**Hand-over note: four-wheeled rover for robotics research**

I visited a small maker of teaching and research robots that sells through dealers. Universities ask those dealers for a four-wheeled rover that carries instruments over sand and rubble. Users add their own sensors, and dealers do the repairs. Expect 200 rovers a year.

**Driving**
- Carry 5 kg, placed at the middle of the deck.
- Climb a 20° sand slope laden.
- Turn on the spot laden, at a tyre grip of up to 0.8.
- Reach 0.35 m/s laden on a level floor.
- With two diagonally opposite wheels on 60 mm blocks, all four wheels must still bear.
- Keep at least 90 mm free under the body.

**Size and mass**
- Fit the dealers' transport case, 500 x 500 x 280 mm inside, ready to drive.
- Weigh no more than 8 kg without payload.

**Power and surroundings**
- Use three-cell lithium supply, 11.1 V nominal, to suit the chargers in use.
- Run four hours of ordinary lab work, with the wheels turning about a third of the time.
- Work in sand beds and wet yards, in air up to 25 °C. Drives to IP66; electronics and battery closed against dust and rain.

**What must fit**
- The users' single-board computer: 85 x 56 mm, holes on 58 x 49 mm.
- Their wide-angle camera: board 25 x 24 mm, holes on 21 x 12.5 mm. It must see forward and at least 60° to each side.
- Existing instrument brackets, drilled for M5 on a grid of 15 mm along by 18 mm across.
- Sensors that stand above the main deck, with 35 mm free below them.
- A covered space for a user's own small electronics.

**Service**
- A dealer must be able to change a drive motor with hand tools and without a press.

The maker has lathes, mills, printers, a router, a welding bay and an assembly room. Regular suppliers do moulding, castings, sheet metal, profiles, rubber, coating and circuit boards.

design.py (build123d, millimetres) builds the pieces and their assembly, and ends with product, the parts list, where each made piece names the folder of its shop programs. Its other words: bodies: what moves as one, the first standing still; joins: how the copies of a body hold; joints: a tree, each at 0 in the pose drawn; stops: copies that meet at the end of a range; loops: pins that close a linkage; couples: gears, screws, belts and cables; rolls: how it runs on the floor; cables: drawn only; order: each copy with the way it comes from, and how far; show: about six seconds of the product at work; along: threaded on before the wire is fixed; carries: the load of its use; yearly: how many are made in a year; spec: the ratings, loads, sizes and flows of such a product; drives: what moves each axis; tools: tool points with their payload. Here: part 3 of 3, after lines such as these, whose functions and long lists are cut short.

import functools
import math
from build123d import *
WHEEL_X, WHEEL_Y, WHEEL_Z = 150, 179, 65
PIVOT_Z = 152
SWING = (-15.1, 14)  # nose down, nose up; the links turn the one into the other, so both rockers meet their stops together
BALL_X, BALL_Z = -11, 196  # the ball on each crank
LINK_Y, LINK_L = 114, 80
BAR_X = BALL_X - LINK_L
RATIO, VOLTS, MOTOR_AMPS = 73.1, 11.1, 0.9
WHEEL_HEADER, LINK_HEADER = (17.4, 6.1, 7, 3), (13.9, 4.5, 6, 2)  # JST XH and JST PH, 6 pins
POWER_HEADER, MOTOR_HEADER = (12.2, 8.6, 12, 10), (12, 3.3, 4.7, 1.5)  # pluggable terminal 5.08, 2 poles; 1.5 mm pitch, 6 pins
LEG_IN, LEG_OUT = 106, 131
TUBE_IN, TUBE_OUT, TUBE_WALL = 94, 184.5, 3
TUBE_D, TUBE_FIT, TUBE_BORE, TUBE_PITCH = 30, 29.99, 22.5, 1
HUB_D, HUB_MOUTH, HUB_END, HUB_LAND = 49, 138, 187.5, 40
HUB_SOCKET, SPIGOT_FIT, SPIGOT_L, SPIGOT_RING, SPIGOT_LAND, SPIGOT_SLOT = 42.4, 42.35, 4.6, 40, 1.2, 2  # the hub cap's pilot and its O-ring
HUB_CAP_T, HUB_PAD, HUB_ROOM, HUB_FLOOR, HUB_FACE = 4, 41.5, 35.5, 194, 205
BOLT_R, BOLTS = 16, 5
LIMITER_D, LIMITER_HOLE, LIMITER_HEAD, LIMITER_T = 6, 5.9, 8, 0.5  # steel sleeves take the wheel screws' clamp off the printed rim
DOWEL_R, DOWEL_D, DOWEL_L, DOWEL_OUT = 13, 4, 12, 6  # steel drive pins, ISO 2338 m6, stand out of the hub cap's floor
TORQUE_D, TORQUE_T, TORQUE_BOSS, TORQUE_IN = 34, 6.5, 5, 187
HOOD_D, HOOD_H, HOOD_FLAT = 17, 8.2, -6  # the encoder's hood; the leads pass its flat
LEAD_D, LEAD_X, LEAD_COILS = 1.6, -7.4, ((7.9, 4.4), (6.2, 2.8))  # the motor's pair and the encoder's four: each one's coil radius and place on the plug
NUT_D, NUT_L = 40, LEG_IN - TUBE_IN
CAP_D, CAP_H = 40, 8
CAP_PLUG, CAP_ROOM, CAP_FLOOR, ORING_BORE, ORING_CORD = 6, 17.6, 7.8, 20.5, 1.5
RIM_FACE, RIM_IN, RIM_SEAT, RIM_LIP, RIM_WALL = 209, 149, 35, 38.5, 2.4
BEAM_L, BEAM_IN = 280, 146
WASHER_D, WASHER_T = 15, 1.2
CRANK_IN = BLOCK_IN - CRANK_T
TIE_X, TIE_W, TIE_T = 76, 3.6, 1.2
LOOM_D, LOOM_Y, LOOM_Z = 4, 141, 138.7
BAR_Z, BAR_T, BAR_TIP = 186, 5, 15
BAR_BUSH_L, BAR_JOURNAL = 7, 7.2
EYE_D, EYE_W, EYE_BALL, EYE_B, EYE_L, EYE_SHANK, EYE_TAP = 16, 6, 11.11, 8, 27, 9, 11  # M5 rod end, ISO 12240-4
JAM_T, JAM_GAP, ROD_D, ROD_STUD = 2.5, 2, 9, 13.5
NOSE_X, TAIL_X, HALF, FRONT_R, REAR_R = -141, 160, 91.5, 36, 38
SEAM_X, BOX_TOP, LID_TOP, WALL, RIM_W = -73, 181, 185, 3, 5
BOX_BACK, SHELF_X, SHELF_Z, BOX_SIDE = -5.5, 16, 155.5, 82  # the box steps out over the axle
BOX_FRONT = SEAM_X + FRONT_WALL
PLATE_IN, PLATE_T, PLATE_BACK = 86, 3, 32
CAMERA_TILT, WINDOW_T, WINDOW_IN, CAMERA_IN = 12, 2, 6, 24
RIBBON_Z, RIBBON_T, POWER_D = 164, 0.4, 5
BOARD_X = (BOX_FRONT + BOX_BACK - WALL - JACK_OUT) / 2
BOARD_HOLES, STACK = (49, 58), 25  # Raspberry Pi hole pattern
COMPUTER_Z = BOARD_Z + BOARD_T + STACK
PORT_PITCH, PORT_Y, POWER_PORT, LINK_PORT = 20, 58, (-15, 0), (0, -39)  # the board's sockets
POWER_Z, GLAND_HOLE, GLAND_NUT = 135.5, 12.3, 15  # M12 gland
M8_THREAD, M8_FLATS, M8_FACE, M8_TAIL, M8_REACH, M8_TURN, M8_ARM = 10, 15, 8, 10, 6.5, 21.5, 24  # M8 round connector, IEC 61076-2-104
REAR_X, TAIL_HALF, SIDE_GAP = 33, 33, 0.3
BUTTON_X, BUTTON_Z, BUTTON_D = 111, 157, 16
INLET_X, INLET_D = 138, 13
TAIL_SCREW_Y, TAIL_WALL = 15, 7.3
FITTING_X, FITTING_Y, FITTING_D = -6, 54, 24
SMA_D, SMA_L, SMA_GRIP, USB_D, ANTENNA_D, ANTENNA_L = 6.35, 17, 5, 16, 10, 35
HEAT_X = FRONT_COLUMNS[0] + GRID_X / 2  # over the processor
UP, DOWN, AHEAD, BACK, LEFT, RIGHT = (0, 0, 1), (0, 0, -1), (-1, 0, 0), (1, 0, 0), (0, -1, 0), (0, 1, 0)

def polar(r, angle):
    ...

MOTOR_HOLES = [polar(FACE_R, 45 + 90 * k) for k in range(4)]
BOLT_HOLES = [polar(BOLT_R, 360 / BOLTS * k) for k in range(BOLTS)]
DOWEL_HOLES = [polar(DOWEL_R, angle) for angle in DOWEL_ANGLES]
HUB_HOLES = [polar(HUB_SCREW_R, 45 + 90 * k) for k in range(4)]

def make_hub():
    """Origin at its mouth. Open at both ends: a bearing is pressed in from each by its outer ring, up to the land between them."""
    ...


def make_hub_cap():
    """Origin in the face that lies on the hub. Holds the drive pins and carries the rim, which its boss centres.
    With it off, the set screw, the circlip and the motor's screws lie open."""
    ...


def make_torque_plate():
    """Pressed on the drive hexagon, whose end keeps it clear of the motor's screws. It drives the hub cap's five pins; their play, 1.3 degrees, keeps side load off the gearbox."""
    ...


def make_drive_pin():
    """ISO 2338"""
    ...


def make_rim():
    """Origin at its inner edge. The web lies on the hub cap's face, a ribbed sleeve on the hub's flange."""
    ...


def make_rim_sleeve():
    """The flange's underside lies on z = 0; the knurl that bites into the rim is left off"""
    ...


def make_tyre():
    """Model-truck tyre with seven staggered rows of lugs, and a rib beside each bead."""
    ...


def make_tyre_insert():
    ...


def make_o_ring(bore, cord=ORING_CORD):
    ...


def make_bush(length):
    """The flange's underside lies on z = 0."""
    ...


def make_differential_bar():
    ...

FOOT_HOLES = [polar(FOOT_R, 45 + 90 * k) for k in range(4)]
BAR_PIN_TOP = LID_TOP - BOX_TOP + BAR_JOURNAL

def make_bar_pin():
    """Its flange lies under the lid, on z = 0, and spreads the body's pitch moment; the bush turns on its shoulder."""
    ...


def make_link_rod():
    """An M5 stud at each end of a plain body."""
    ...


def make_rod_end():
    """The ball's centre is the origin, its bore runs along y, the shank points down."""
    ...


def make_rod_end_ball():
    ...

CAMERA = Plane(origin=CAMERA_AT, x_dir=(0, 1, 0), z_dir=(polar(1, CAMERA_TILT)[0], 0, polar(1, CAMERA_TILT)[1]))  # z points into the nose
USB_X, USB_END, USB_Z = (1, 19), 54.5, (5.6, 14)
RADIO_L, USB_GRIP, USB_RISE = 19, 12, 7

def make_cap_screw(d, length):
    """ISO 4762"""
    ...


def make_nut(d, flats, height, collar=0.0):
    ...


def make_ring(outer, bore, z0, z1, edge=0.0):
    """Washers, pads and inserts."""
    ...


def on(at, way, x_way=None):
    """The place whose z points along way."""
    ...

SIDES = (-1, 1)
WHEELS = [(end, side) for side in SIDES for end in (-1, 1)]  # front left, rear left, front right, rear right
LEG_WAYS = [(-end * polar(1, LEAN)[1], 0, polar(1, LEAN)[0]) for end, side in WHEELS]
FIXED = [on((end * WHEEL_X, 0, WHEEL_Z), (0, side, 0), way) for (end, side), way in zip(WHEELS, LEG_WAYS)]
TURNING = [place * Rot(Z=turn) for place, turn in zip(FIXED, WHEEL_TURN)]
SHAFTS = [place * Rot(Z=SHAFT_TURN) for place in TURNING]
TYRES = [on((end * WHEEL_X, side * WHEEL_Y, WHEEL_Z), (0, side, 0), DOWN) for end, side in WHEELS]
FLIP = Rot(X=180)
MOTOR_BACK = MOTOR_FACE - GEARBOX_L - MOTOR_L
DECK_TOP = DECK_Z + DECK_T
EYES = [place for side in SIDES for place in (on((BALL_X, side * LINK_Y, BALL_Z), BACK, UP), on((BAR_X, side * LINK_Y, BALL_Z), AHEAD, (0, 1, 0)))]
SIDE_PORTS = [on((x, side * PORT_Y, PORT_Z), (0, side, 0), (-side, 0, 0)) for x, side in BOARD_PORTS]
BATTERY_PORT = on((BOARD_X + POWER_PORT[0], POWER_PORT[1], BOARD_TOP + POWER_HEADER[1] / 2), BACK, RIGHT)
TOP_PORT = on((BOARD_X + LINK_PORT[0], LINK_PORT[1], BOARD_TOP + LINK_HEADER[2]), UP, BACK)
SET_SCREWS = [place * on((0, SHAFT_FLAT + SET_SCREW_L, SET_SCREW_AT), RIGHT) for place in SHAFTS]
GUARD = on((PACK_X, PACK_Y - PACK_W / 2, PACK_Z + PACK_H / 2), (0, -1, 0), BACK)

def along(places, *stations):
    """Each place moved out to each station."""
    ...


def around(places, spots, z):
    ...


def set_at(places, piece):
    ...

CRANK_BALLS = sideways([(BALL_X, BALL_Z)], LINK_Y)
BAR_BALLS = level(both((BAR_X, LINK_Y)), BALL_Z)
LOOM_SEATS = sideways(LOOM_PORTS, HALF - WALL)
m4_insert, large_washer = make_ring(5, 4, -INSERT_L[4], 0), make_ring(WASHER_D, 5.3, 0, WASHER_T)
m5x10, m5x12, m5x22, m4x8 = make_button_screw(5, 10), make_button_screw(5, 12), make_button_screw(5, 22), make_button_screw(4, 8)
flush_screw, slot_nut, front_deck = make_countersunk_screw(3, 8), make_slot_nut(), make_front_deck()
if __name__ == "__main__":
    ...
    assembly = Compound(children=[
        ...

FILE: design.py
        *set_at(along(SHAFTS, TORQUE_IN), make_torque_plate()),  # Torque plate
        *set_at(along(TURNING, HUB_MOUTH), make_hub()),  # Hub
        *set_at(along(TURNING, HUB_END), make_hub_cap()),  # Hub cap
        *set_at(around(TURNING, DOWEL_HOLES, HUB_FLOOR - DOWEL_OUT), make_drive_pin()),  # Drive pin
        *set_at(along(TURNING, HUB_END - SPIGOT_L + SPIGOT_LAND + SPIGOT_SLOT / 2), make_o_ring(SPIGOT_RING)),  # Hub O-ring
        *set_at(around(TURNING, HUB_HOLES, HUB_END + HUB_CAP_T), make_cap_screw(3, 10)),  # Hub screw
        *set_at(along(TURNING, RIM_IN), make_rim()),  # Rim
        *set_at(around(TURNING, BOLT_HOLES, RIM_FACE), make_rim_sleeve()),  # Rim sleeve
        *set_at(around(TURNING, BOLT_HOLES, RIM_FACE + LIMITER_T), make_cap_screw(4, 10)),  # Wheel screw
        *set_at(TYRES, make_tyre()),  # Tyre
        *set_at(TYRES, make_tyre_insert()),  # Tyre insert
        Pos(BAR_X, 0, BAR_Z) * make_differential_bar(),  # Differential bar-1
        Pos(BAR_X, 0, BAR_Z) * FLIP * make_bush(BAR_BUSH_L),  # Bar bush-1
        Pos(BAR_X, 0, BOX_TOP) * make_bar_pin(),  # Bar pin-1
        *set_at(around([Pos(BAR_X)], FOOT_HOLES, LID_TOP), flush_screw),  # Foot screw
        Pos(BAR_X, 0, BOX_TOP + BAR_PIN_TOP) * large_washer,  # Pin washer-1
        Pos(BAR_X, 0, BOX_TOP + BAR_PIN_TOP + WASHER_T) * m5x10,  # Pin bolt-1
        *set_at([on((BAR_X + LINK_L / 2, side * LINK_Y, BALL_Z), BACK) for side in SIDES], make_link_rod()),  # Link rod
        *set_at(EYES, make_rod_end()),  # Rod end
        *set_at(EYES, make_rod_end_ball()),  # Rod end ball
        *set_at(along(EYES, -EYE_L - JAM_T), make_nut(5, 8, JAM_T)),  # Jam nut
        *set_at(along(CRANK_BALLS, EYE_B / 2), m5x22),  # Crank bolt
        *set_at(along(BAR_BALLS, EYE_B / 2), m5x22),  # Bar bolt
        *set_at(along(CRANK_BALLS + BAR_BALLS, -EYE_B / 2 - 1), make_ring(10, 5.3, 0, 1)),  # Ball washer
        *set_at([place * FLIP for place in along(CRANK_BALLS, CRANK_IN - LINK_Y) + along(BAR_BALLS, BAR_Z - BALL_Z)], make_nut(5, 8, 4.7, 1.5)),  # Ball nut
    ])


# The product

def one(name, i):
    return f"{name}-{i + 1}"


def some(name, each, i=0):
    """The i-th set of so many copies."""
    return [one(name, each * i + k) for k in range(each)]


def made(names, material, finish, **more):
    return {name: {"folder": name.lower().replace(" ", "_"), "material": material, "finish": finish, **more} for name in names.split(", ")}


def bought(names, what, **more):
    return {name: {"bought": what, **more} for name in names.split(", ")}


def thread(male, d, pitch, start, end, at=(0, 0)):
    return {"male": male, "d": d, "pitch": pitch, "from": [*at, start], "to": [*at, end]}


def put(copies, way=UP, travel=20, **more):
    return {"put": [copies] if isinstance(copies, str) else list(copies), "from": list(way), "travel": travel, **more}


def group(name, steps, way, travel):
    return [{"group": name, "steps": steps}, put("@" + name, way, travel)]


def steer(copies, *moves):
    """A step of several straight moves, listed from the piece's place outward."""
    return {"put": [copies] if isinstance(copies, str) else list(copies), "path": [list(Vector(way) * travel) for way, travel in moves]}


def first(copy):
    return {"put": [copy]}


ALU, PLASTIC = "aluminium 6061-T6", "ASA"
GREY, BLACK, BRIGHT, BLACK_ALU = "#8b9096 plastic", "#1d1e20 plastic", "aluminium", "#17181a anodised aluminium"
STAINLESS = {"finish": "stainless steel"}
GEARMOTOR = "planetary gear motor 22 mm, 12 V, 73.1:1, 40 rpm, 1 N m, 0.9 A, with hooded 12-count magnetic encoder and 100 mm leads"
BEARING = "ball bearing 61806-2RS 30 x 42 x 7"
ROD_END = "rod end ISO 12240-4, M5 female, ball 8 wide, black zinc-plated"
TYRE = "knobbed model truck tyre 130 x 72, bead 70, with foam insert"
PACK = "lithium-ion pack 3S2P 18650, 11.1 V, 5.8 Ah, with 8 A protection board, thermistor and switch input"
POWER_BUTTON = "black panel push button 16 mm, latching, flush, 3 A, lit 12 V, IP65, with its sealing ring"
SP13 = "sealed round panel socket SP13, 2 pins, 13 A, with its gasket"
SMA, USB = "RP-SMA bulkhead socket, rear mount, with 2.4 GHz pigtail", "sealed USB panel socket M16, rear mount, with dust cap and lead"
M8_SOCKET = "circular connector M8 A, 6 pins, panel, rear mount, 30 V, 2 A, IP67, with pigtail"
GLAND = "black nylon gland M12 x 1.5 with dome nut, seal and sealing ring, for cable of 3.5 to 7, IP68"

PIECES = {
    **made("Electronics box, Nose, Lid, Tail, Battery box, Spare box", PLASTIC, GREY),
    **made("Leg, Mirrored leg, Rim, Torque plate, Motor cap", PLASTIC, BLACK),
    **made("Side plate, Front deck, Rear deck, Battery cover, Spare cover, Pillar, Hub, Hub cap, Heat post", ALU, BRIGHT),
    **made("Pivot block, Crank, Differential bar, Axle collar", ALU, BLACK_ALU),
    **made("Beam, Cross member", "aluminium 6063-T6", BLACK_ALU),
    **made("Motor tube", ALU, "#4a4c4e anodised aluminium", threads=[thread(True, TUBE_D, TUBE_PITCH, 0, NUT_L)]),
    **made("Ring nut", ALU, BRIGHT, threads=[thread(False, TUBE_D, TUBE_PITCH, 0, NUT_L)]),
    **made("Knob", ALU, "#8f929a anodised aluminium"),
    **made("Keeper", "stainless steel 304", "stainless steel"),
    **made("Axle", "stainless steel 420", "stainless steel"),
    **made("Bar pin, Stop stud, Drive hexagon", "stainless steel 303", "stainless steel"),
    **made("Link rod", "stainless steel 303", "blackened steel"),
    **made("Box gasket, Cover gasket, Camera gasket, Pack pad", "foam", "black foam"),  # closed-cell EPDM
    **made("Window", "acrylic", "clear"),
    **made("Controller", "FR4", "green"),
    **bought("Tyre", TYRE, material="rubber", finish="#2b2c2e rubber", grams=150),
    **bought("Tyre insert", TYRE, material="foam", finish="grey foam", grams=16),
    **bought("Gearmotor", GEARMOTOR, material="steel", finish="zinc steel", grams=90, threads=[thread(False, 2, 0.4, 0, -4.5, spot) for spot in MOTOR_HOLES]),
    **bought("Gearmotor shaft", GEARMOTOR, material="steel", finish="steel", grams=32),
    **bought("Gearmotor rotor", GEARMOTOR, material="copper", finish="copper", grams=25),
    **bought("Encoder board", GEARMOTOR, material="FR4", finish="green", grams=2.5),
    **bought("Encoder magnet", GEARMOTOR, material="ferrite", finish="dark grey", grams=0.9),
    **bought("Bearing inner ring", BEARING, material="bearing steel", finish="ground steel", grams=10),

    **bought("Bearing outer ring", BEARING, material="bearing steel", finish="ground steel", grams=15),
    **bought("Shaft snap ring", "shaft circlip DIN 471 30 x 1.5, groove 28.6 x 1.6", material="spring steel", finish="blackened steel", grams=3.2, flexible=True),
    **bought("Hub seal", "rotary shaft seal 35 x 45 x 7, type AS, nbr", material="rubber", finish="black rubber", grams=8),
    **bought("Cap O-ring", "ORING 20.5x1.5", material="rubber NBR", finish="black rubber"),
    **bought("Hub O-ring", "ORING 40x1.5", material="rubber NBR", finish="black rubber"),
    **bought("Post O-ring", "ORING 21x2", material="rubber NBR", finish="black rubber"),
    **bought("Heat pad", "self-adhesive thermal gap pad 24 x 2, soft silicone, 6 W/mK", material="silicone", finish="grey rubber", grams=2.8),
    **bought("Socket O-ring", "ORING 10x1.5", material="rubber NBR", finish="black rubber"),
    **bought("Lid O-ring", "ORING 4.5x1.5", material="rubber NBR", finish="black rubber"),
    **bought("Antenna O-ring", "ORING 6.5x1.5", material="rubber NBR", finish="black rubber"),
    **bought("USB O-ring", "ORING 16x1.5", material="rubber NBR", finish="black rubber"),
    **bought("Pivot bush", "flanged plain bush 10 x 12 x 15, flange 18, plastic", material="filled pa6 with solid lubricant", finish="dark grey plastic", grams=1),
    **bought("Bar bush", "flanged plain bush 10 x 12 x 7, flange 18, plastic", material="filled pa6 with solid lubricant", finish="dark grey plastic", grams=0.6),
    **bought("Rod end", ROD_END, material="steel", finish="blackened steel", grams=12.2, threads=[thread(False, 5, 0.8, -EYE_L, EYE_TAP - EYE_L)]),
    **bought("Rod end ball", ROD_END, material="bearing steel", finish="chrome", grams=3.8),
    **bought("Tail slot nut, Wing slot nut, Saddle slot nut", "T-slot nut for profile, slot 5, M5, slide-in, steel", material="mild steel", finish="zinc steel", grams=2.2,
             threads=[thread(False, 5, 0.8, 0.8, -3.7)]),
    **bought("Cable tie", "cable tie 3.6 x 200, nylon, 180 N", material="PA6", finish="black plastic", grams=0.8, flexible=True),
    **bought("Power gland", GLAND, material="PA6", finish="black plastic", grams=3.9, threads=[thread(True, 12, 1.5, 0, -7)]),
    **bought("User gland", GLAND + ", with blanking pin", material="PA6", finish="black plastic", grams=4.4, threads=[thread(True, 12, 1.5, 0, -7)]),
    **bought("Gland nut", "gland locknut M12 x 1.5, 15 across flats, nickel-plated brass", material="brass", finish="nickel", grams=2, threads=[thread(False, 12, 1.5, 0, 3)]),
    **bought("Computer", "single-board computer Raspberry Pi 4, 85 x 56, 5 V 1.2 A, with aluminium heat spreader", material="FR4", finish="green", grams=68),
    **bought("Radio", "USB Wi-Fi adapter 2.4 GHz with antenna lead, 5 V 0.3 A", material="ABS", finish="black plastic", grams=6),
    **bought("USB plug", "moulded USB-A plug, angled up, on the panel socket's 180 mm lead", material="PVC", finish="black plastic", grams=4),
    **bought("Camera", "camera module 5 MP, 170 degree lens, 25 x 24, 3.3 V", material="FR4", finish="black plastic", grams=9),
    **bought("Side socket", "JST XH header S6B-XH-A, 6 pins, side entry, 3 A a pin", material="PA6", finish="white plastic", grams=0.6),
    **bought("Board plug", "JST XH plug XHP-6, 6 pins, keyed, 3 A a pin", material="PA6", finish="white plastic", grams=0.5),
    **bought("Top socket", "JST PH header B6B-PH-K, 6 pins, top entry, 2 A a pin", material="PA6", finish="white plastic", grams=0.3),
    **bought("Link plug", "JST PH plug PHR-6, 6 pins, keyed, 2 A a pin", material="PA6", finish="white plastic", grams=0.3),
    **bought("Power socket", "header for a pluggable terminal block, 5.08 mm, 2 poles, side entry, 12 A", material="PA6", finish="green plastic", grams=0.9),
    **bought("Power plug", "pluggable terminal block, 5.08 mm, 2 poles, keyed, 2.5 mm2, 12 A", material="PA6", finish="green plastic", grams=3.4),
    **bought("Motor socket", "shrouded header 1.5 mm, 6 pins, 2.5 A a pin", material="PA6", finish="white plastic", grams=0.2),
    **bought("Motor plug", "crimp plug 1.5 mm, 6 pins, keyed, 2.5 A a pin", material="PA6", finish="white plastic", grams=0.2),
    **bought("Wheel socket", M8_SOCKET, material="brass", finish="nickel", grams=6,
             threads=[thread(True, M8_THREAD, 0.75, 0, M8_FACE), thread(False, 8, 1, M8_FACE, M8_FACE - M8_REACH)]),
    **bought("Wheel socket nut", "thin panel nut M10x0.75, hexagon 12, 2 thick, brass", material="brass", finish="nickel", grams=0.8, threads=[thread(False, M8_THREAD, 0.75, 0, 2)]),
    **bought("Loom plug", "circular cable plug M8 A, 6 pins, angled, moulded, 30 V, 2 A, IP67", material="TPU", finish="black plastic", grams=6,
             threads=[thread(True, 8, 1, M8_FACE - M8_REACH, M8_FACE)]),
    **bought("Cell pack", PACK, material="steel", finish="#3f7fbf plastic", grams=300),
    **bought("Protection board", PACK, material="FR4", finish="green", grams=7),
    **bought("Power button", POWER_BUTTON, material="stainless steel 304", finish="blackened steel", grams=16, threads=[thread(True, BUTTON_D, 1, 0, -15)]),
    **bought("Button nut", "panel nut M16 x 1", material="brass", finish="nickel", grams=2.4, threads=[thread(False, BUTTON_D, 1, 0, 3)]),
    **bought("Battery socket", SP13, material="PA6", finish="black plastic", grams=6, threads=[thread(True, INLET_D, 1, 0, -9), thread(True, INLET_D, 1, 2, 11)]),
    **bought("Socket nut", "panel nut M13 x 1, nylon", material="PA6", finish="black plastic", grams=0.5, threads=[thread(False, INLET_D, 1, 0, 4)]),
    **bought("Battery plug", "sealed round cable plug SP13, angled, 2 pins, 13 A", material="PA6", finish="black plastic", grams=13, threads=[thread(False, INLET_D, 1, 4, 11)]),
    **bought("Antenna socket", SMA, material="brass", finish="blackened steel", grams=6, threads=[thread(True, SMA_D, 0.706, 0, SMA_L)]),
    **bought("Antenna", "stub antenna 2.4 GHz, RP-SMA, 10 x 35, 2 dBi", material="TPU", finish="black plastic", grams=4, threads=[thread(False, SMA_D, 0.706, 0, SMA_GRIP)]),
    **bought("Antenna nut", "nut 1/4-36 for RP-SMA socket", material="brass", finish="blackened steel", grams=0.4, threads=[thread(False, SMA_D, 0.706, 0, 2)]),
    **bought("USB socket", USB, material="PA6", finish="black plastic", grams=9, threads=[thread(True, USB_D, 1, 0, 18)]),
    **bought("USB nut", "panel nut M16 x 1, nylon", material="PA6", finish="black plastic", grams=0.5, threads=[thread(False, USB_D, 1, 0, 3)]),
    **bought("Standoff", "male-female hexagon standoff M2.5 x 25 + 6, 5 across flats, brass", material="brass", finish="brass", grams=4.4,
             threads=[thread(True, 2.5, 0.45, 0, -6), thread(False, 2.5, 0.45, STACK, STACK - 7)]),
    **bought("Pin washer, Leg washer, Saddle washer, Tail washer", "large washer DIN 9021 M5, 15 x 1.2", material="stainless steel 304", grams=1.5, **STAINLESS),
    **bought("Axle washer", "large washer DIN 440 R M5, 18 x 2", material="stainless steel 304", grams=3.6, **STAINLESS),
    **bought("Rim sleeve", "flanged compression limiter M4, knurled, 6 x 4, flange 8 x 0.5, stainless", material="stainless steel 304", grams=0.6, **STAINLESS),
    **bought("Jam nut", "ISO4035 M5", finish="blackened steel"),
    **bought("Box insert, Nose insert, Lid insert, Tail insert", "INSERT M4x6"),
    **bought("Grid insert", "INSERT M5x8"),
    **bought("Cover insert", "INSERT M3x5"),
    **bought("Board insert", "INSERT M2.5x5"),
    **bought("Camera insert", "INSERT M2x4"),
    **bought("Crank pin", "slotted spring pin ISO 8752 3 x 12, stainless", material="stainless spring steel 301", grams=0.4, **STAINLESS),
    **bought("Drive pin", "ISO2338 4x12"),
    # Every screw that has no lock nut, and each ring nut, has a nylon locking patch, DIN 267-28; the names leave it out
    **bought("Axle screw, Pin bolt, Wing screw", "ISO7380 M5x10", **STAINLESS),
    **bought("Frame screw, Saddle screw", "ISO7380 M5x12", **STAINLESS),
    **bought("Tail screw", "ISO7380 M5x14", **STAINLESS),
    **bought("Leg screw", "ISO7380 M5x16", **STAINLESS),
    **bought("Bar bolt, Crank bolt", "ISO7380 M5x22", **STAINLESS),
    **bought("Keeper screw", "ISO7380 M5x30", **STAINLESS),
    **bought("Box screw, Deck screw, Pillar screw", "ISO7380 M4x8", **STAINLESS),
    **bought("Lid screw", "ISO7380 M4x25", **STAINLESS),
    **bought("Cover screw", "ISO7380 M3x8", **STAINLESS),
    **bought("Flush screw, Foot screw", "ISO10642 M3x8", **STAINLESS),
    **bought("Stop screw", "ISO4762 M5x16", **STAINLESS),
    **bought("Wheel screw", "ISO4762 M4x10", **STAINLESS),
    **bought("Nose screw, Crank screw", "ISO4762 M4x12", **STAINLESS),
    **bought("Side bolt", "ISO4762 M4x60", **STAINLESS),
    **bought("Hub screw", "ISO4762 M3x10", **STAINLESS),
    **bought("Computer screw", "ISO4762 M2.5x6", **STAINLESS),
    **bought("Camera screw", "ISO4762 M2x5", **STAINLESS),
    **bought("Motor screw", "ISO4762 M2x6", **STAINLESS),
    **bought("Cap screw", "ISO4762 M2x10", finish="blackened steel"),
    **bought("Collar screw", "ISO4026 M4x4", **STAINLESS),
    **bought("Drive screw", "ISO4026 M3x4", **STAINLESS),
    **bought("Ball washer", "ISO7089 M5", **STAINLESS),
    **bought("Ball nut", "ISO7040 M5", **STAINLESS),
}

SIDE_NAMES = ("left", "right")
WHEEL_NAMES = ("front left", "rear left", "front right", "rear right")
LEG_COPIES = ("Leg-1", "Mirrored leg-1", "Mirrored leg-2", "Leg-2")
SOCKETS = [*some("Side socket", 4), "Top socket-1", "Power socket-1"]
PLUGS = [*zip([*some("Board plug", 4), "Link plug-1", "Power plug-1"], SOCKETS), *zip(some("Motor plug", 4), some("Motor socket", 4)), ("Radio-1", "Computer-1"), ("USB plug-1", "Computer-1")]
BODIES = {"body": [], "bar": ["Differential bar-1", "Bar bush-1", "Rod end ball-2", "Rod end ball-4", *some("Bar bolt", 2), *some("Ball washer", 2, 1), *some("Ball nut", 2, 1)]}
JOINTS = [{"name": "bar", "type": "hinge", "on": "body", "moves": "bar", "at": [BAR_X, 0, BAR_Z], "axis": UP, "range": [-5.5, 5.5]}]  # the rockers' stops end it
JOINS = [["Window-1", "Nose-1", "glue"], *([pad, "Heat post-1", "glue"] for pad in some("Heat pad", 2)), ["Bar bush-1", "Differential bar-1", "press"],
         *([socket, "Controller-1", "solder"] for socket in SOCKETS)]
JOINS += [["Pack pad-1", "Battery box-1", "glue"], ["Pack pad-2", "Cell pack-1", "glue"], ["Protection board-1", "Cell pack-1", "glue"]]  # adhesive tape
JOINS += [[plug, socket, "press"] for plug, socket in PLUGS]  # plugged in, held by their spring contacts and detents
INSERTS = {"Electronics box-1": some("Box insert", 12) + some("Board insert", 4), "Nose-1": some("Nose insert", 2) + some("Camera insert", 4), "Lid-1": some("Lid insert", 2),
           "Tail-1": some("Tail insert", 7) + some("Grid insert", 3), "Battery box-1": some("Cover insert", 2) + some("Cover insert", 2, 2),
           "Spare box-1": some("Cover insert", 2, 1) + some("Cover insert", 2, 3)}
JOINS += [[insert, shell, "press"] for shell, inserts in INSERTS.items() for insert in inserts]  # heat-set: the plastic melts into their knurls
LOOPS, STOPS, COUPLES, DRIVES = [], [], [], []

for j, (side, name) in enumerate(zip(SIDES, SIDE_NAMES)):
    rocker, link = f"{name} rocker", f"{name} link"
    BODIES[rocker] = [*(one(piece, j) for piece in ("Pivot block", "Crank", "Stop stud", "Stop screw", "Beam", "Crank bolt", "Ball washer", "Ball nut")), one("Rod end ball", 2 * j),
                      *some("Pivot bush", 2, j), *some("Crank screw", 2, j), *some("Crank pin", 2, j), *some("Wing slot nut", 4, j), *some("Wing screw", 4, j)]
    BODIES[link] = [one("Link rod", j), *some("Rod end", 2, j), *some("Jam nut", 2, j)]
    JOINTS += [{"name": rocker, "type": "hinge", "on": "body", "moves": rocker, "at": [0, side * BEAM_IN, PIVOT_Z], "axis": [0, 1, 0],
                "range": list(SWING), "holds_by": "load", "lifted": True},  # the ground moves and holds it, by lifting one wheel
               {"name": link, "type": "ball", "on": rocker, "moves": link, "at": [BALL_X, side * LINK_Y, BALL_Z], "axis": [0, 1, 0],
                "range": {"tilt": [-10, 10], "lean": [-10, 10], "turn": [-20, 20]}}]
    LOOPS.append({"between": [link, "bar"], "type": "ball", "at": [BAR_X, side * LINK_Y, BALL_Z], "axis": UP})
    STOPS += [{"joint": rocker, "at": at, "between": [one("Stop stud", j), one("Side plate", j)]} for at in SWING]
    JOINS += [[part, one("Pivot block", j), "press"] for part in some("Pivot bush", 2, j) + some("Crank pin", 2, j)]
    JOINS += [[part, one("Crank", j), "press"] for part in (one("Pivot bush", 2 * j), *some("Crank pin", 2, j))]

for i, ((end, side), name) in enumerate(zip(WHEELS, WHEEL_NAMES)):
    rocker, wheel, rotor = f"{SIDE_NAMES[i // 2]} rocker", f"{name} wheel", f"{name} motor"
    BODIES[rocker] += [LEG_COPIES[i], *some("Motor screw", 4, i),
                       *(one(piece, i) for piece in ("Cable tie", "Motor tube", "Keeper", "Ring nut", "Motor cap", "Cap O-ring")),
                       *(one(piece, i) for piece in ("Motor socket", "Motor plug", "Gearmotor", "Encoder board", "Shaft snap ring")),
                       *(copy for piece in ("Leg washer", "Leg screw", "Saddle slot nut", "Saddle washer", "Saddle screw") for copy in some(piece, 2, i)),
                       *(copy for piece in ("Keeper screw", "Cap screw", "Bearing inner ring") for copy in some(piece, 2, i))]
    BODIES[wheel] = [*(one(piece, i) for piece in ("Hub", "Hub cap", "Hub O-ring", "Hub seal", "Gearmotor shaft", "Drive hexagon", "Drive screw", "Torque plate")),
                     *(one(piece, i) for piece in ("Rim", "Tyre", "Tyre insert")),
                     *some("Bearing outer ring", 2, i), *some("Hub screw", 4, i), *some("Drive pin", BOLTS, i), *some("Rim sleeve", BOLTS, i), *some("Wheel screw", BOLTS, i)]
    BODIES[rotor] = [one("Gearmotor rotor", i), one("Encoder magnet", i)]
    JOINTS += [{"name": body, "type": "hinge", "on": rocker, "moves": body, "at": [end * WHEEL_X, side * WHEEL_Y, WHEEL_Z], "axis": [0, 1, 0]} for body in (wheel, rotor)]
    COUPLES.append({"follows": rotor, "drive": wheel, "ratio": RATIO, "between": [one("Gearmotor rotor", i), one("Gearmotor shaft", i)], "unit": True})
    # 240 degrees a second at the rated torque, 354 when lightly loaded; the bridge's 1.6 A sets the peak, which is all that a 22 mm gearbox bears
    DRIVES.append({"joint": wheel, "by": [one("Gearmotor", i), one("Gearmotor shaft", i)], "rated": 1, "peak": 1.8, "speed": 354, "brake": False})
    JOINS += [[one("Tyre", i), one("Rim", i), "glue"], [one("Hub seal", i), one("Hub", i), "press"],
              [one("Cable tie", i), one("Beam", i // 2), "tie"], *([ring, one("Hub", i), "press"] for ring in some("Bearing outer ring", 2, i))]  # the seal's rubber case is sold oversize and drawn as fitted
    JOINS += [[one("Drive hexagon", i), one("Torque plate", i), "press"], [one("Motor socket", i), one("Motor cap", i), "glue"],
              *([pin, one("Hub cap", i), "press"] for pin in some("Drive pin", BOLTS, i)),
              *([limiter, one("Rim", i), "press"] for limiter in some("Rim sleeve", BOLTS, i))]


def drive_steps(i):
    """A sealed wheel drive, built aside and pushed into its leg. The hub gets its bearings and seal on the press, and then slides on the tube by hand."""
    side, name = WHEELS[i][1], WHEEL_NAMES[i]
    out, inward = (0, side, 0), (0, -side, 0)
    bearing = lambda k, way: put([one("Bearing inner ring", 2 * i + k), one("Bearing outer ring", 2 * i + k)], way, 20)
    hub = [first(one("Hub", i)), bearing(0, inward), bearing(1, out), put(one("Hub seal", i), inward, 10)]
    drive = [first(one("Motor tube", i)),
             put([one(piece, i) for piece in ("Gearmotor", "Gearmotor shaft", "Gearmotor rotor", "Encoder board", "Encoder magnet")], inward, 108),
             put(some("Motor screw", 4, i), out, 10), *group(f"{name} hub", hub, out, 65), put(one("Shaft snap ring", i), out, 20),
             *group(f"{name} coupling", [first(one("Torque plate", i)), put(one("Drive hexagon", i), inward, 12)], out, 15),
             put(one("Drive screw", i), Plane(SET_SCREWS[i]).z_dir, 30),
             *group(f"{name} hub cap", [first(one("Hub cap", i)), put(some("Drive pin", BOLTS, i), inward), put(one("Hub O-ring", i), inward, 6)], out, 20),
             put(some("Hub screw", 4, i), out, 12)]
    cap = [first(one("Motor cap", i)), put(one("Motor socket", i), out, 12), put(one("Cap O-ring", i), out, 8), put(one("Motor plug", i), out, 12)]
    return [put(one("Keeper", i), out, 10), put(some("Keeper screw", 2, i), inward, 32), *group(f"{name} drive", drive, out, 45), put(one("Ring nut", i), inward, 15),
            *group(f"{name} cap", cap, inward, 12), put(some("Cap screw", 2, i), inward, 12)]


def beam_steps(j):
    """A beam with its two legs and drives."""
    steps = [first(one("Beam", j)), put(some("Wing slot nut", 4, j)[:2], AHEAD, 120), put(some("Wing slot nut", 4, j)[2:], BACK, 120)]
    for i in (2 * j, 2 * j + 1):
        away = (WHEELS[i][0], 0, 0)
        steps += [put(some("Saddle slot nut", 2, i), away, 35), put(LEG_COPIES[i], away, 40),
                  put(some("Leg washer", 2, i), away, 5), put(some("Leg screw", 2, i), away),
                  put(some("Saddle washer", 2, i), DOWN, 14), put(some("Saddle screw", 2, i), DOWN, 14), *drive_steps(i)]
    return steps


def rocker_steps(j):
    """A rocker is built aside with its looms, and with the axle's washer captive in the well. It slides on the axle, gets its screw through the beam, and is plugged in."""
    out, inward = (0, SIDES[j], 0), (0, -SIDES[j], 0)
    pivot = [first(one("Pivot block", j)), put(one("Pivot bush", 2 * j + 1), out, 25),
             *group(f"{SIDE_NAMES[j]} crank", [first(one("Crank", j)), put(one("Stop stud", j), inward, 5), put(one("Stop screw", j), inward, 25)], inward, 10),
             put(some("Crank pin", 2, j), inward, 14), put(one("Pivot bush", 2 * j), inward), put(some("Crank screw", 2, j), inward, 14),
             put(one("Axle washer", j), out, 10),
             *group(f"{SIDE_NAMES[j]} beam", beam_steps(j), out, 70), put(some("Wing screw", 4, j), inward, 18)]
    steps = [put(one("Axle collar", j), out, 55), put(one("Collar screw", j), DOWN, 8), *group(f"{SIDE_NAMES[j]} pivot", pivot, out, 70)]
    steps += [put(one("Axle screw", j), out, 60), *(put(plug, out, 8) for plug in some("Loom plug", 2, j))]
    return steps + [{"put": some("Cable tie", 2, j), "in_place": "tied"}]


def link_steps(j):
    out, inward = (0, SIDES[j], 0), (0, -SIDES[j], 0)
    link = [first(one("Link rod", j))]
    for k, way in ((2 * j, BACK), (2 * j + 1, AHEAD)):
        link += [put(one("Jam nut", k), way, 15), put([one("Rod end", k), one("Rod end ball", k)], way, 12)]
    return [put(one("Ball washer", j), out, 5), put(one("Ball washer", 2 + j), UP, 5), *group(f"{SIDE_NAMES[j]} link", link, out, 25),
            put(one("Ball nut", j), UP, 15), put(one("Crank bolt", j), out, 28), put(one("Bar bolt", j), UP, 25), put(one("Ball nut", 2 + j), DOWN, 12)]


def socket_steps(i):
    out, inward, name = (0, WHEELS[i][1], 0), (0, -WHEELS[i][1], 0), f"{WHEEL_NAMES[i]} socket"
    return [{"group": name, "steps": [first(one("Wheel socket", i)), put(one("Socket O-ring", i), out, 12)]}, steer("@" + name, (inward, 45), (UP, 70)), put(one("Wheel socket nut", i), out, 8)]


def wheel_steps(i):
    out, inward = (0, WHEELS[i][1], 0), (0, -WHEELS[i][1], 0)
    tyre = put([one("Tyre", i), one("Tyre insert", i)], inward, 70)
    return [*group(f"{WHEEL_NAMES[i]} wheel", [first(one("Rim", i)), put(some("Rim sleeve", BOLTS, i), out, 6), tyre], out, 75), put(some("Wheel screw", BOLTS, i), out, 12)]


INTO_NOSE = tuple(CAMERA.z_dir)
ORDER = [
    first("Electronics box-1"), put(some("Box insert", 2), LEFT, 8), put(some("Box insert", 2, 1), RIGHT, 8), put(some("Box insert", 2, 2), AHEAD, 8),
    put(some("Box insert", 6, 1), UP, 8), put(some("Board insert", 4), UP, 70),
    *(step for i in range(4) for step in socket_steps(i)),
    *group("controller", [first("Controller-1"), put(SOCKETS, UP, 10)], UP, 70),
    put(some("Standoff", 4), UP, 70), put("Power gland-1", BACK, 10), steer("Gland nut-1", (AHEAD, 6), (UP, 60)),
    steer(some("Board plug", 2), (LEFT, 6), (UP, 20), (RIGHT, 12), (UP, 50)), steer(some("Board plug", 2, 1), (RIGHT, 6), (UP, 20), (LEFT, 12), (UP, 50)),
    put("Link plug-1", UP, 60),
    *group("nose", [first("Nose-1"), put(some("Nose insert", 2), UP, 8), put(some("Camera insert", 4), INTO_NOSE, 20), put("Window-1", tuple(-CAMERA.z_dir), 20),
                    put("Camera-1", INTO_NOSE, 35), put(some("Camera screw", 4), INTO_NOSE, 22), put("Camera gasket-1", BACK, 5)], AHEAD, 20), put(some("Nose screw", 2), AHEAD, 30),
    put("Side plate-1", LEFT, 10), put(some("Box screw", 2), LEFT, 10), put(some("Cross member", 2), BACK, 30), put(some("Frame screw", 2), LEFT, 14),
    put(some("Tail slot nut", 2)[:1] + some("Tail slot nut", 2, 1)[:1], RIGHT, 110), put(some("Tail slot nut", 2)[1:] + some("Tail slot nut", 2, 1)[1:], RIGHT, 80),
    put("Side plate-2", RIGHT, 10), put(some("Box screw", 2, 1), RIGHT, 10), put(some("Frame screw", 2, 1), RIGHT, 14), put("Axle-1", LEFT, 240),
    *group("tail", [first("Tail-1"), put(some("Tail insert", 2), LEFT, 8), put(some("Tail insert", 2, 1), RIGHT, 8), put(some("Tail insert", 7)[4:], UP, 8), put(some("Grid insert", 3), UP, 10)], BACK, 20),
    steer(some("Tail washer", 4), (BACK, 3), (UP, 8), (BACK, 15), (UP, 85)), put(some("Tail screw", 4), BACK, 16),
    *group("battery", [first("Battery box-1"), put(INSERTS["Battery box-1"], UP, 8), put("Battery socket-1", RIGHT, 16),
                       steer("Socket nut-1", (LEFT, 20), (UP, 75)), steer("Button nut-1", (RIGHT, 5), (AHEAD, 15), (UP, 55)), put("Power button-1", LEFT, 35),
                       put("Pack pad-1", UP, 90), *group("pack", [first("Pack pad-2"), put(["Cell pack-1", "Protection board-1"], DOWN, 10)], UP, 80),
                       put("Cover gasket-1", UP, 5), put("Battery cover-1", UP, 5), put(some("Cover screw", 2) + some("Flush screw", 2), UP, 8)], LEFT, 20),
    *group("spare", [first("Spare box-1"), put(INSERTS["Spare box-1"], UP, 8), put("User gland-1", BACK, 10),
                     steer("Gland nut-2", (AHEAD, 14), (RIGHT, 5), (UP, 75)), put("Cover gasket-2", UP, 5), put("Spare cover-1", UP, 5),
                     put(some("Cover screw", 2, 1) + some("Flush screw", 2, 1), UP, 8)], RIGHT, 20),
    put(some("Side bolt", 2), LEFT, 68), put(some("Side bolt", 2, 1), RIGHT, 68), steer("Battery plug-1", (RIGHT, 9), (BACK, 55)),
    steer("Power plug-1", (BACK, 8.6), (UP, 70)),  # the battery cable's free end comes through tail and gland first
    *group("computer", [first("Computer-1"), put("Radio-1", RIGHT, 12)], UP, 45), put(some("Computer screw", 4), UP, 40),
    *rocker_steps(0), *rocker_steps(1),
    put("Box gasket-1", UP, 20), put(some("Lid O-ring", 6), UP, 20),
    steer("USB plug-1", (RIGHT, 9.5), (UP, 30)),  # with the lid held above the box
    *group("lid", [first("Lid-1"), put(some("Lid insert", 2), UP, 8), put("Antenna O-ring-1", DOWN, 5), put("Antenna socket-1", DOWN), put("Antenna nut-1", UP, 16),
                   put("USB O-ring-1", DOWN, 5), put("USB socket-1", DOWN, 25), put("USB nut-1", UP), put("Bar pin-1", DOWN, 15), put(some("Foot screw", 4), UP, 10),
                   *group("bar", [first("Differential bar-1"), put("Bar bush-1", DOWN, 8)], UP, 15), put("Pin washer-1", UP, 5), put("Pin bolt-1", UP, 12)], UP, 30),
    *group("heat post", [first("Heat post-1"), put("Post O-ring-1", DOWN, 35), put("Heat pad-1", DOWN, 5), put("Heat pad-2", UP, 5)], UP, 50),
    *link_steps(0), *link_steps(1),
    *group("deck", [first("Front deck-1"), put(some("Pillar", 4), UP, 5), put(some("Pillar screw", 4), DOWN, 10)], UP, 15),
    put("Rear deck-1", UP, 5), put(some("Lid screw", 8), UP, 28), put(some("Deck screw", 4), UP, 10), put("Knob-1", UP, 10), put("Antenna-1", UP, 10),
    put("Front deck-2", UP, 5), put(some("Pillar screw", 4, 1), UP, 10),
    *(step for i in range(4) for step in wheel_steps(i)),
]


def cable(d, finish, *stops):
    """Each stop is a body, a point and the heading there."""
    return {"d": d, "finish": finish, "through": [[body, list(Vector(at)), list(Vector(way).normalized())] for body, at, way in stops]}


def inside(d, finish, *stops):
    return cable(d, finish, *(("body", at, way) for at, way in stops))


def motor_lead(i, r, pin):
    """The gearmotor's own leads: from the encoder's board, in one and three quarter turns, to their plug in the cap."""
    rocker, hood = f"{SIDE_NAMES[i // 2]} rocker", MOTOR_BACK - HOOD_H
    stop = lambda at, way: (rocker, (FIXED[i] * Pos(at)).position, Plane(FIXED[i]).from_local_coords(way) - FIXED[i].position)
    coil = [stop((*polar(r, 180 + 90 * k), hood - 1 - LEAD_D / 4 * (k - 1)), (*polar(r, 270 + 90 * k), -0.25)) for k in range(1, 7)]
    return cable(LEAD_D, "grey plastic", stop((LEAD_X, 3.6 - pin, MOTOR_BACK - 1.6), DOWN), *coil, stop((0, pin, TUBE_IN - CAP_H + CAP_FLOOR + MOTOR_HEADER[3]), (-1, -0.8, -0.3)))


def loom(i):
    """From the socket in the cap, up the leg, through the tie under the beam, and free past the pivot to its plug on the box: the front one in a loop, the rear one in a bow."""
    (end, side), up, rocker = WHEELS[i], Vector(LEG_WAYS[i]), f"{SIDE_NAMES[i // 2]} rocker"
    middle, plug = (-end, 0, 0), (LOOM_SEATS[i] * Pos(M8_ARM, 0, M8_TURN)).position
    on_leg = lambda rise, station: FIXED[i].position + up * rise + Vector(0, side * station, 0)
    exit_at = TUBE_IN - CAP_H / 2
    fixed = [(on_leg(MOTOR_HEADER[1] / 2, exit_at), up), (on_leg(CAP_D / 2 + 2, exit_at), up), (on_leg(50, LEG_IN - 4), up),
             ((end * 112, side * 120, LOOM_Z - 2), (-end, side, 0.3)), ((end * (TIE_X + 5), side * LOOM_Y, LOOM_Z), middle), ((end * (TIE_X - 2), side * LOOM_Y, LOOM_Z), middle)]
    if end < 0:
        fixed.append(((-10, side * 168, 133), (1, 0, -0.1)))
        free = [((20, side * 139, 125), (0, -side, -0.2))]
    else:
        free = [((28, side * 152, 133), (-1, -0.2 * side, 0))]
    return cable(LOOM_D, "black rubber", *((rocker, *stop) for stop in fixed), *(("body", *stop) for stop in free), ("body", plug, AHEAD))


def pigtail(i):
    """From a wheel socket in the wall, in an upright bow, to its plug on the controller."""
    inward = Vector(0, -WHEELS[i][1], 0)
    tail, plug = (LOOM_SEATS[i] * Pos(Z=-M8_TAIL)).position, (SIDE_PORTS[i] * Pos(Z=WHEEL_HEADER[3])).position
    bend, span = (plug - tail).dot(inward) / 2, plug.X - tail.X
    rise, fall = tail + (inward + UP) * bend, plug + (-inward + UP) * bend
    top = ((tail.X + plug.X) / 2, rise.Y, max(rise.Z, fall.Z) + abs(span) / 2)
    return inside(3, "grey plastic", (tail, inward), (rise, UP), (top, (span, 0, 0)), (fall, DOWN), (plug, inward))


def pack_lead(finish, rise):
    return inside(2.2, finish, (GUARD.position + Vector(24, -0.6, rise - 6), BACK), ((BUTTON_X + 8, -76 + rise, POWER_Z + 4 + rise), (1, 0.4, -0.3)),
                  ((INLET_X, -TAIL_HALF - 14, POWER_Z + rise), RIGHT))


def button_lead(k):
    x = BUTTON_X + 4 * k
    return inside(1.2, "blue plastic", ((x, 32 - HALF, BUTTON_Z), RIGHT), ((x, 30 - HALF, BUTTON_Z + 14 + 2 * k), LEFT),
                  ((BUTTON_X - 9, 9 - HALF, BUTTON_Z + 17 + 2 * k), AHEAD), (GUARD.position + Vector(17 - 3 * k, -0.8, 10), DOWN))


# Rails:
#   11.1 V, 8 A: cell pack, protection board (which also guards the cable), battery socket and plug, the 2 x 0.75 mm2 cable, the 12 A terminal plug in J5, 8 A fuse.
#   5 V, 3 A: converter U6 on the controller; feeds the computer (1.5 A with radio and camera) by the link from socket J6, on two pins a pole.
#   3.3 V, 0.8 A: regulator U7; feeds the microcontroller U1 and the four encoders.
# Motors: bridges U2 to U5 (limited to 1.6 A each), sockets J1 to J4, and two of the six cores of pigtail, loom and motor lead; every contact bears 2 A or more.
# Encoders: timers of U1, by the other four cores.
# Camera: the computer's camera socket, by the ribbon. Radio and outer USB socket: the computer's USB ports. Antenna: the radio's lead. Battery voltage: a divider on U1.
# The power button's three leads (supply, contact with lamp, lamp return) go to the protection board, whose switch cuts the pack and with it all drives.
# There is no fan. At rated torque the box holds 10.4 W (computer 7.5, converter 1.1, bridges 1.8). The walls (3.7 K/W) and the heat post with the deck (5.1 K/W)
# give it off together at 22 K of rise: in a room at 25 C the air inside is at 47 C and the processor at about 55 C.
# Every harness is made and tested on the bench: a loom with its cap and plug, each panel socket with its lead. The lid lifts 100 mm on its two leads.
LEAD_Z = BOX_TOP - 6  # the lid's leads lie above the computer
CABLES = [
    *(motor_lead(i, *coil) for i in range(4) for coil in LEAD_COILS), *(route(i) for route in (loom, pigtail) for i in range(4)),
    inside(POWER_D, "black rubber", ((INLET_X - 26, 0, POWER_Z), AHEAD), ((75, 0, POWER_Z + 20), AHEAD), ((PLATE_BACK + TAIL_WALL, 0, POWER_Z), AHEAD),  # slack for unplugging
           ((BOX_BACK - 7, 0, POWER_Z), AHEAD), ((BATTERY_PORT * Pos(0, 1, POWER_HEADER[3])).position, AHEAD)),
    pack_lead("red plastic", 1.5), pack_lead("black plastic", -1.5), *(button_lead(k) for k in (-1, 0, 1)),
    inside(3, "grey plastic", (TOP_PORT.position + Vector(0, 0, LINK_HEADER[3]), UP), ((BOARD_X, LINK_PORT[1], COMPUTER_Z + 10), UP),
           ((BOARD_X - 12, -30, COMPUTER_Z + 25), (-4, 3, 0)), ((BOARD_X - 24.5, -21, COMPUTER_Z + 10), DOWN)),
    inside(RIBBON_T, "white plastic", (CAMERA.from_local_coords((0, 12, CAMERA_IN + 2.2)), CAMERA.y_dir), ((SEAM_X - 10, 0, RIBBON_Z + 5), (1, 0, -0.4)),
           ((SEAM_X - 1, 0, RIBBON_Z), BACK), ((BOX_FRONT + 1, 0, RIBBON_Z), BACK), ((BOX_FRONT + 6, 14, RIBBON_Z + 2), RIGHT),
           ((BOARD_X, 24, RIBBON_Z + 2), BACK), ((BOARD_X + 16.5, 14, COMPUTER_Z + 7), DOWN)),
    inside(1.2, "black plastic", ((BOARD_X + USB_X[1] - 7.5, USB_END + 15, COMPUTER_Z + USB_Z[0]), AHEAD), ((BOX_FRONT + 7, USB_END + 3, RIBBON_Z), (0, -1, 0.6)),
           ((BOARD_X - 4, 30, LEAD_Z - 4), BACK), ((FITTING_X - 4, 36, LEAD_Z - 3), (1, 1, 0.2)), ((FITTING_X, FITTING_Y - SMA_D / 2, LEAD_Z), RIGHT)),
    inside(3, "black plastic", ((BOARD_X + USB_X[1], USB_END + USB_GRIP / 2, COMPUTER_Z + USB_Z[1] + USB_RISE), UP), ((BOARD_X + USB_X[1], USB_END - 4, LEAD_Z + 1), LEFT),
           ((BOARD_X + USB_X[1], -12, LEAD_Z + 1), LEFT), ((HEAT_X - 4, -44, LEAD_Z + 1), (-0.4, -1, 0)), ((HEAT_X + 12, -58, LEAD_Z), BACK), ((FITTING_X - 7, -FITTING_Y, LEAD_Z - 1), BACK)),
]

product = {
    "name": "Four-wheeled rocker rover",
    "yearly": 200,
    "pieces": PIECES,
    "bodies": BODIES,
    "joins": JOINS,
    "joints": JOINTS,
    "loops": LOOPS,
    "stops": STOPS,
    "couples": COUPLES,
    "drives": DRIVES,
    "rolls": {"along": AHEAD, "wheels": [[f"{name} wheel", one("Tyre", i)] for i, name in enumerate(WHEEL_NAMES)]},
    "tools": [{"on": "Rear deck-1", "at": [(NOSE_X + TAIL_X) / 2, 0, DECK_TOP], "payload_kg": 5}],  # the middle of both decks
    "carries": [{"on": ["Front deck-1", "Rear deck-1"], "newtons": 49}],
    "cables": CABLES,
    "order": ORDER,
    "show": [{"move": {"roll": 300}, "seconds": 1.5}, {"move": {"left rocker": 12}, "seconds": 1}, {"move": {"left rocker": -12}, "seconds": 1.5},
             {"move": {"left rocker": 0}, "seconds": 1}, {"move": {"roll": 0}, "seconds": 1.5}],
    "spec": {"size": [430, 434, 244], "grams": 6700, "volts": VOLTS, "run_hours": 4,
             "loads": [{"joint": "front left wheel", "newton_metres": 1.8}, {"joint": "left rocker", "newton_metres": 10}]},  # peak torque; laden, on two diagonal wheels
}
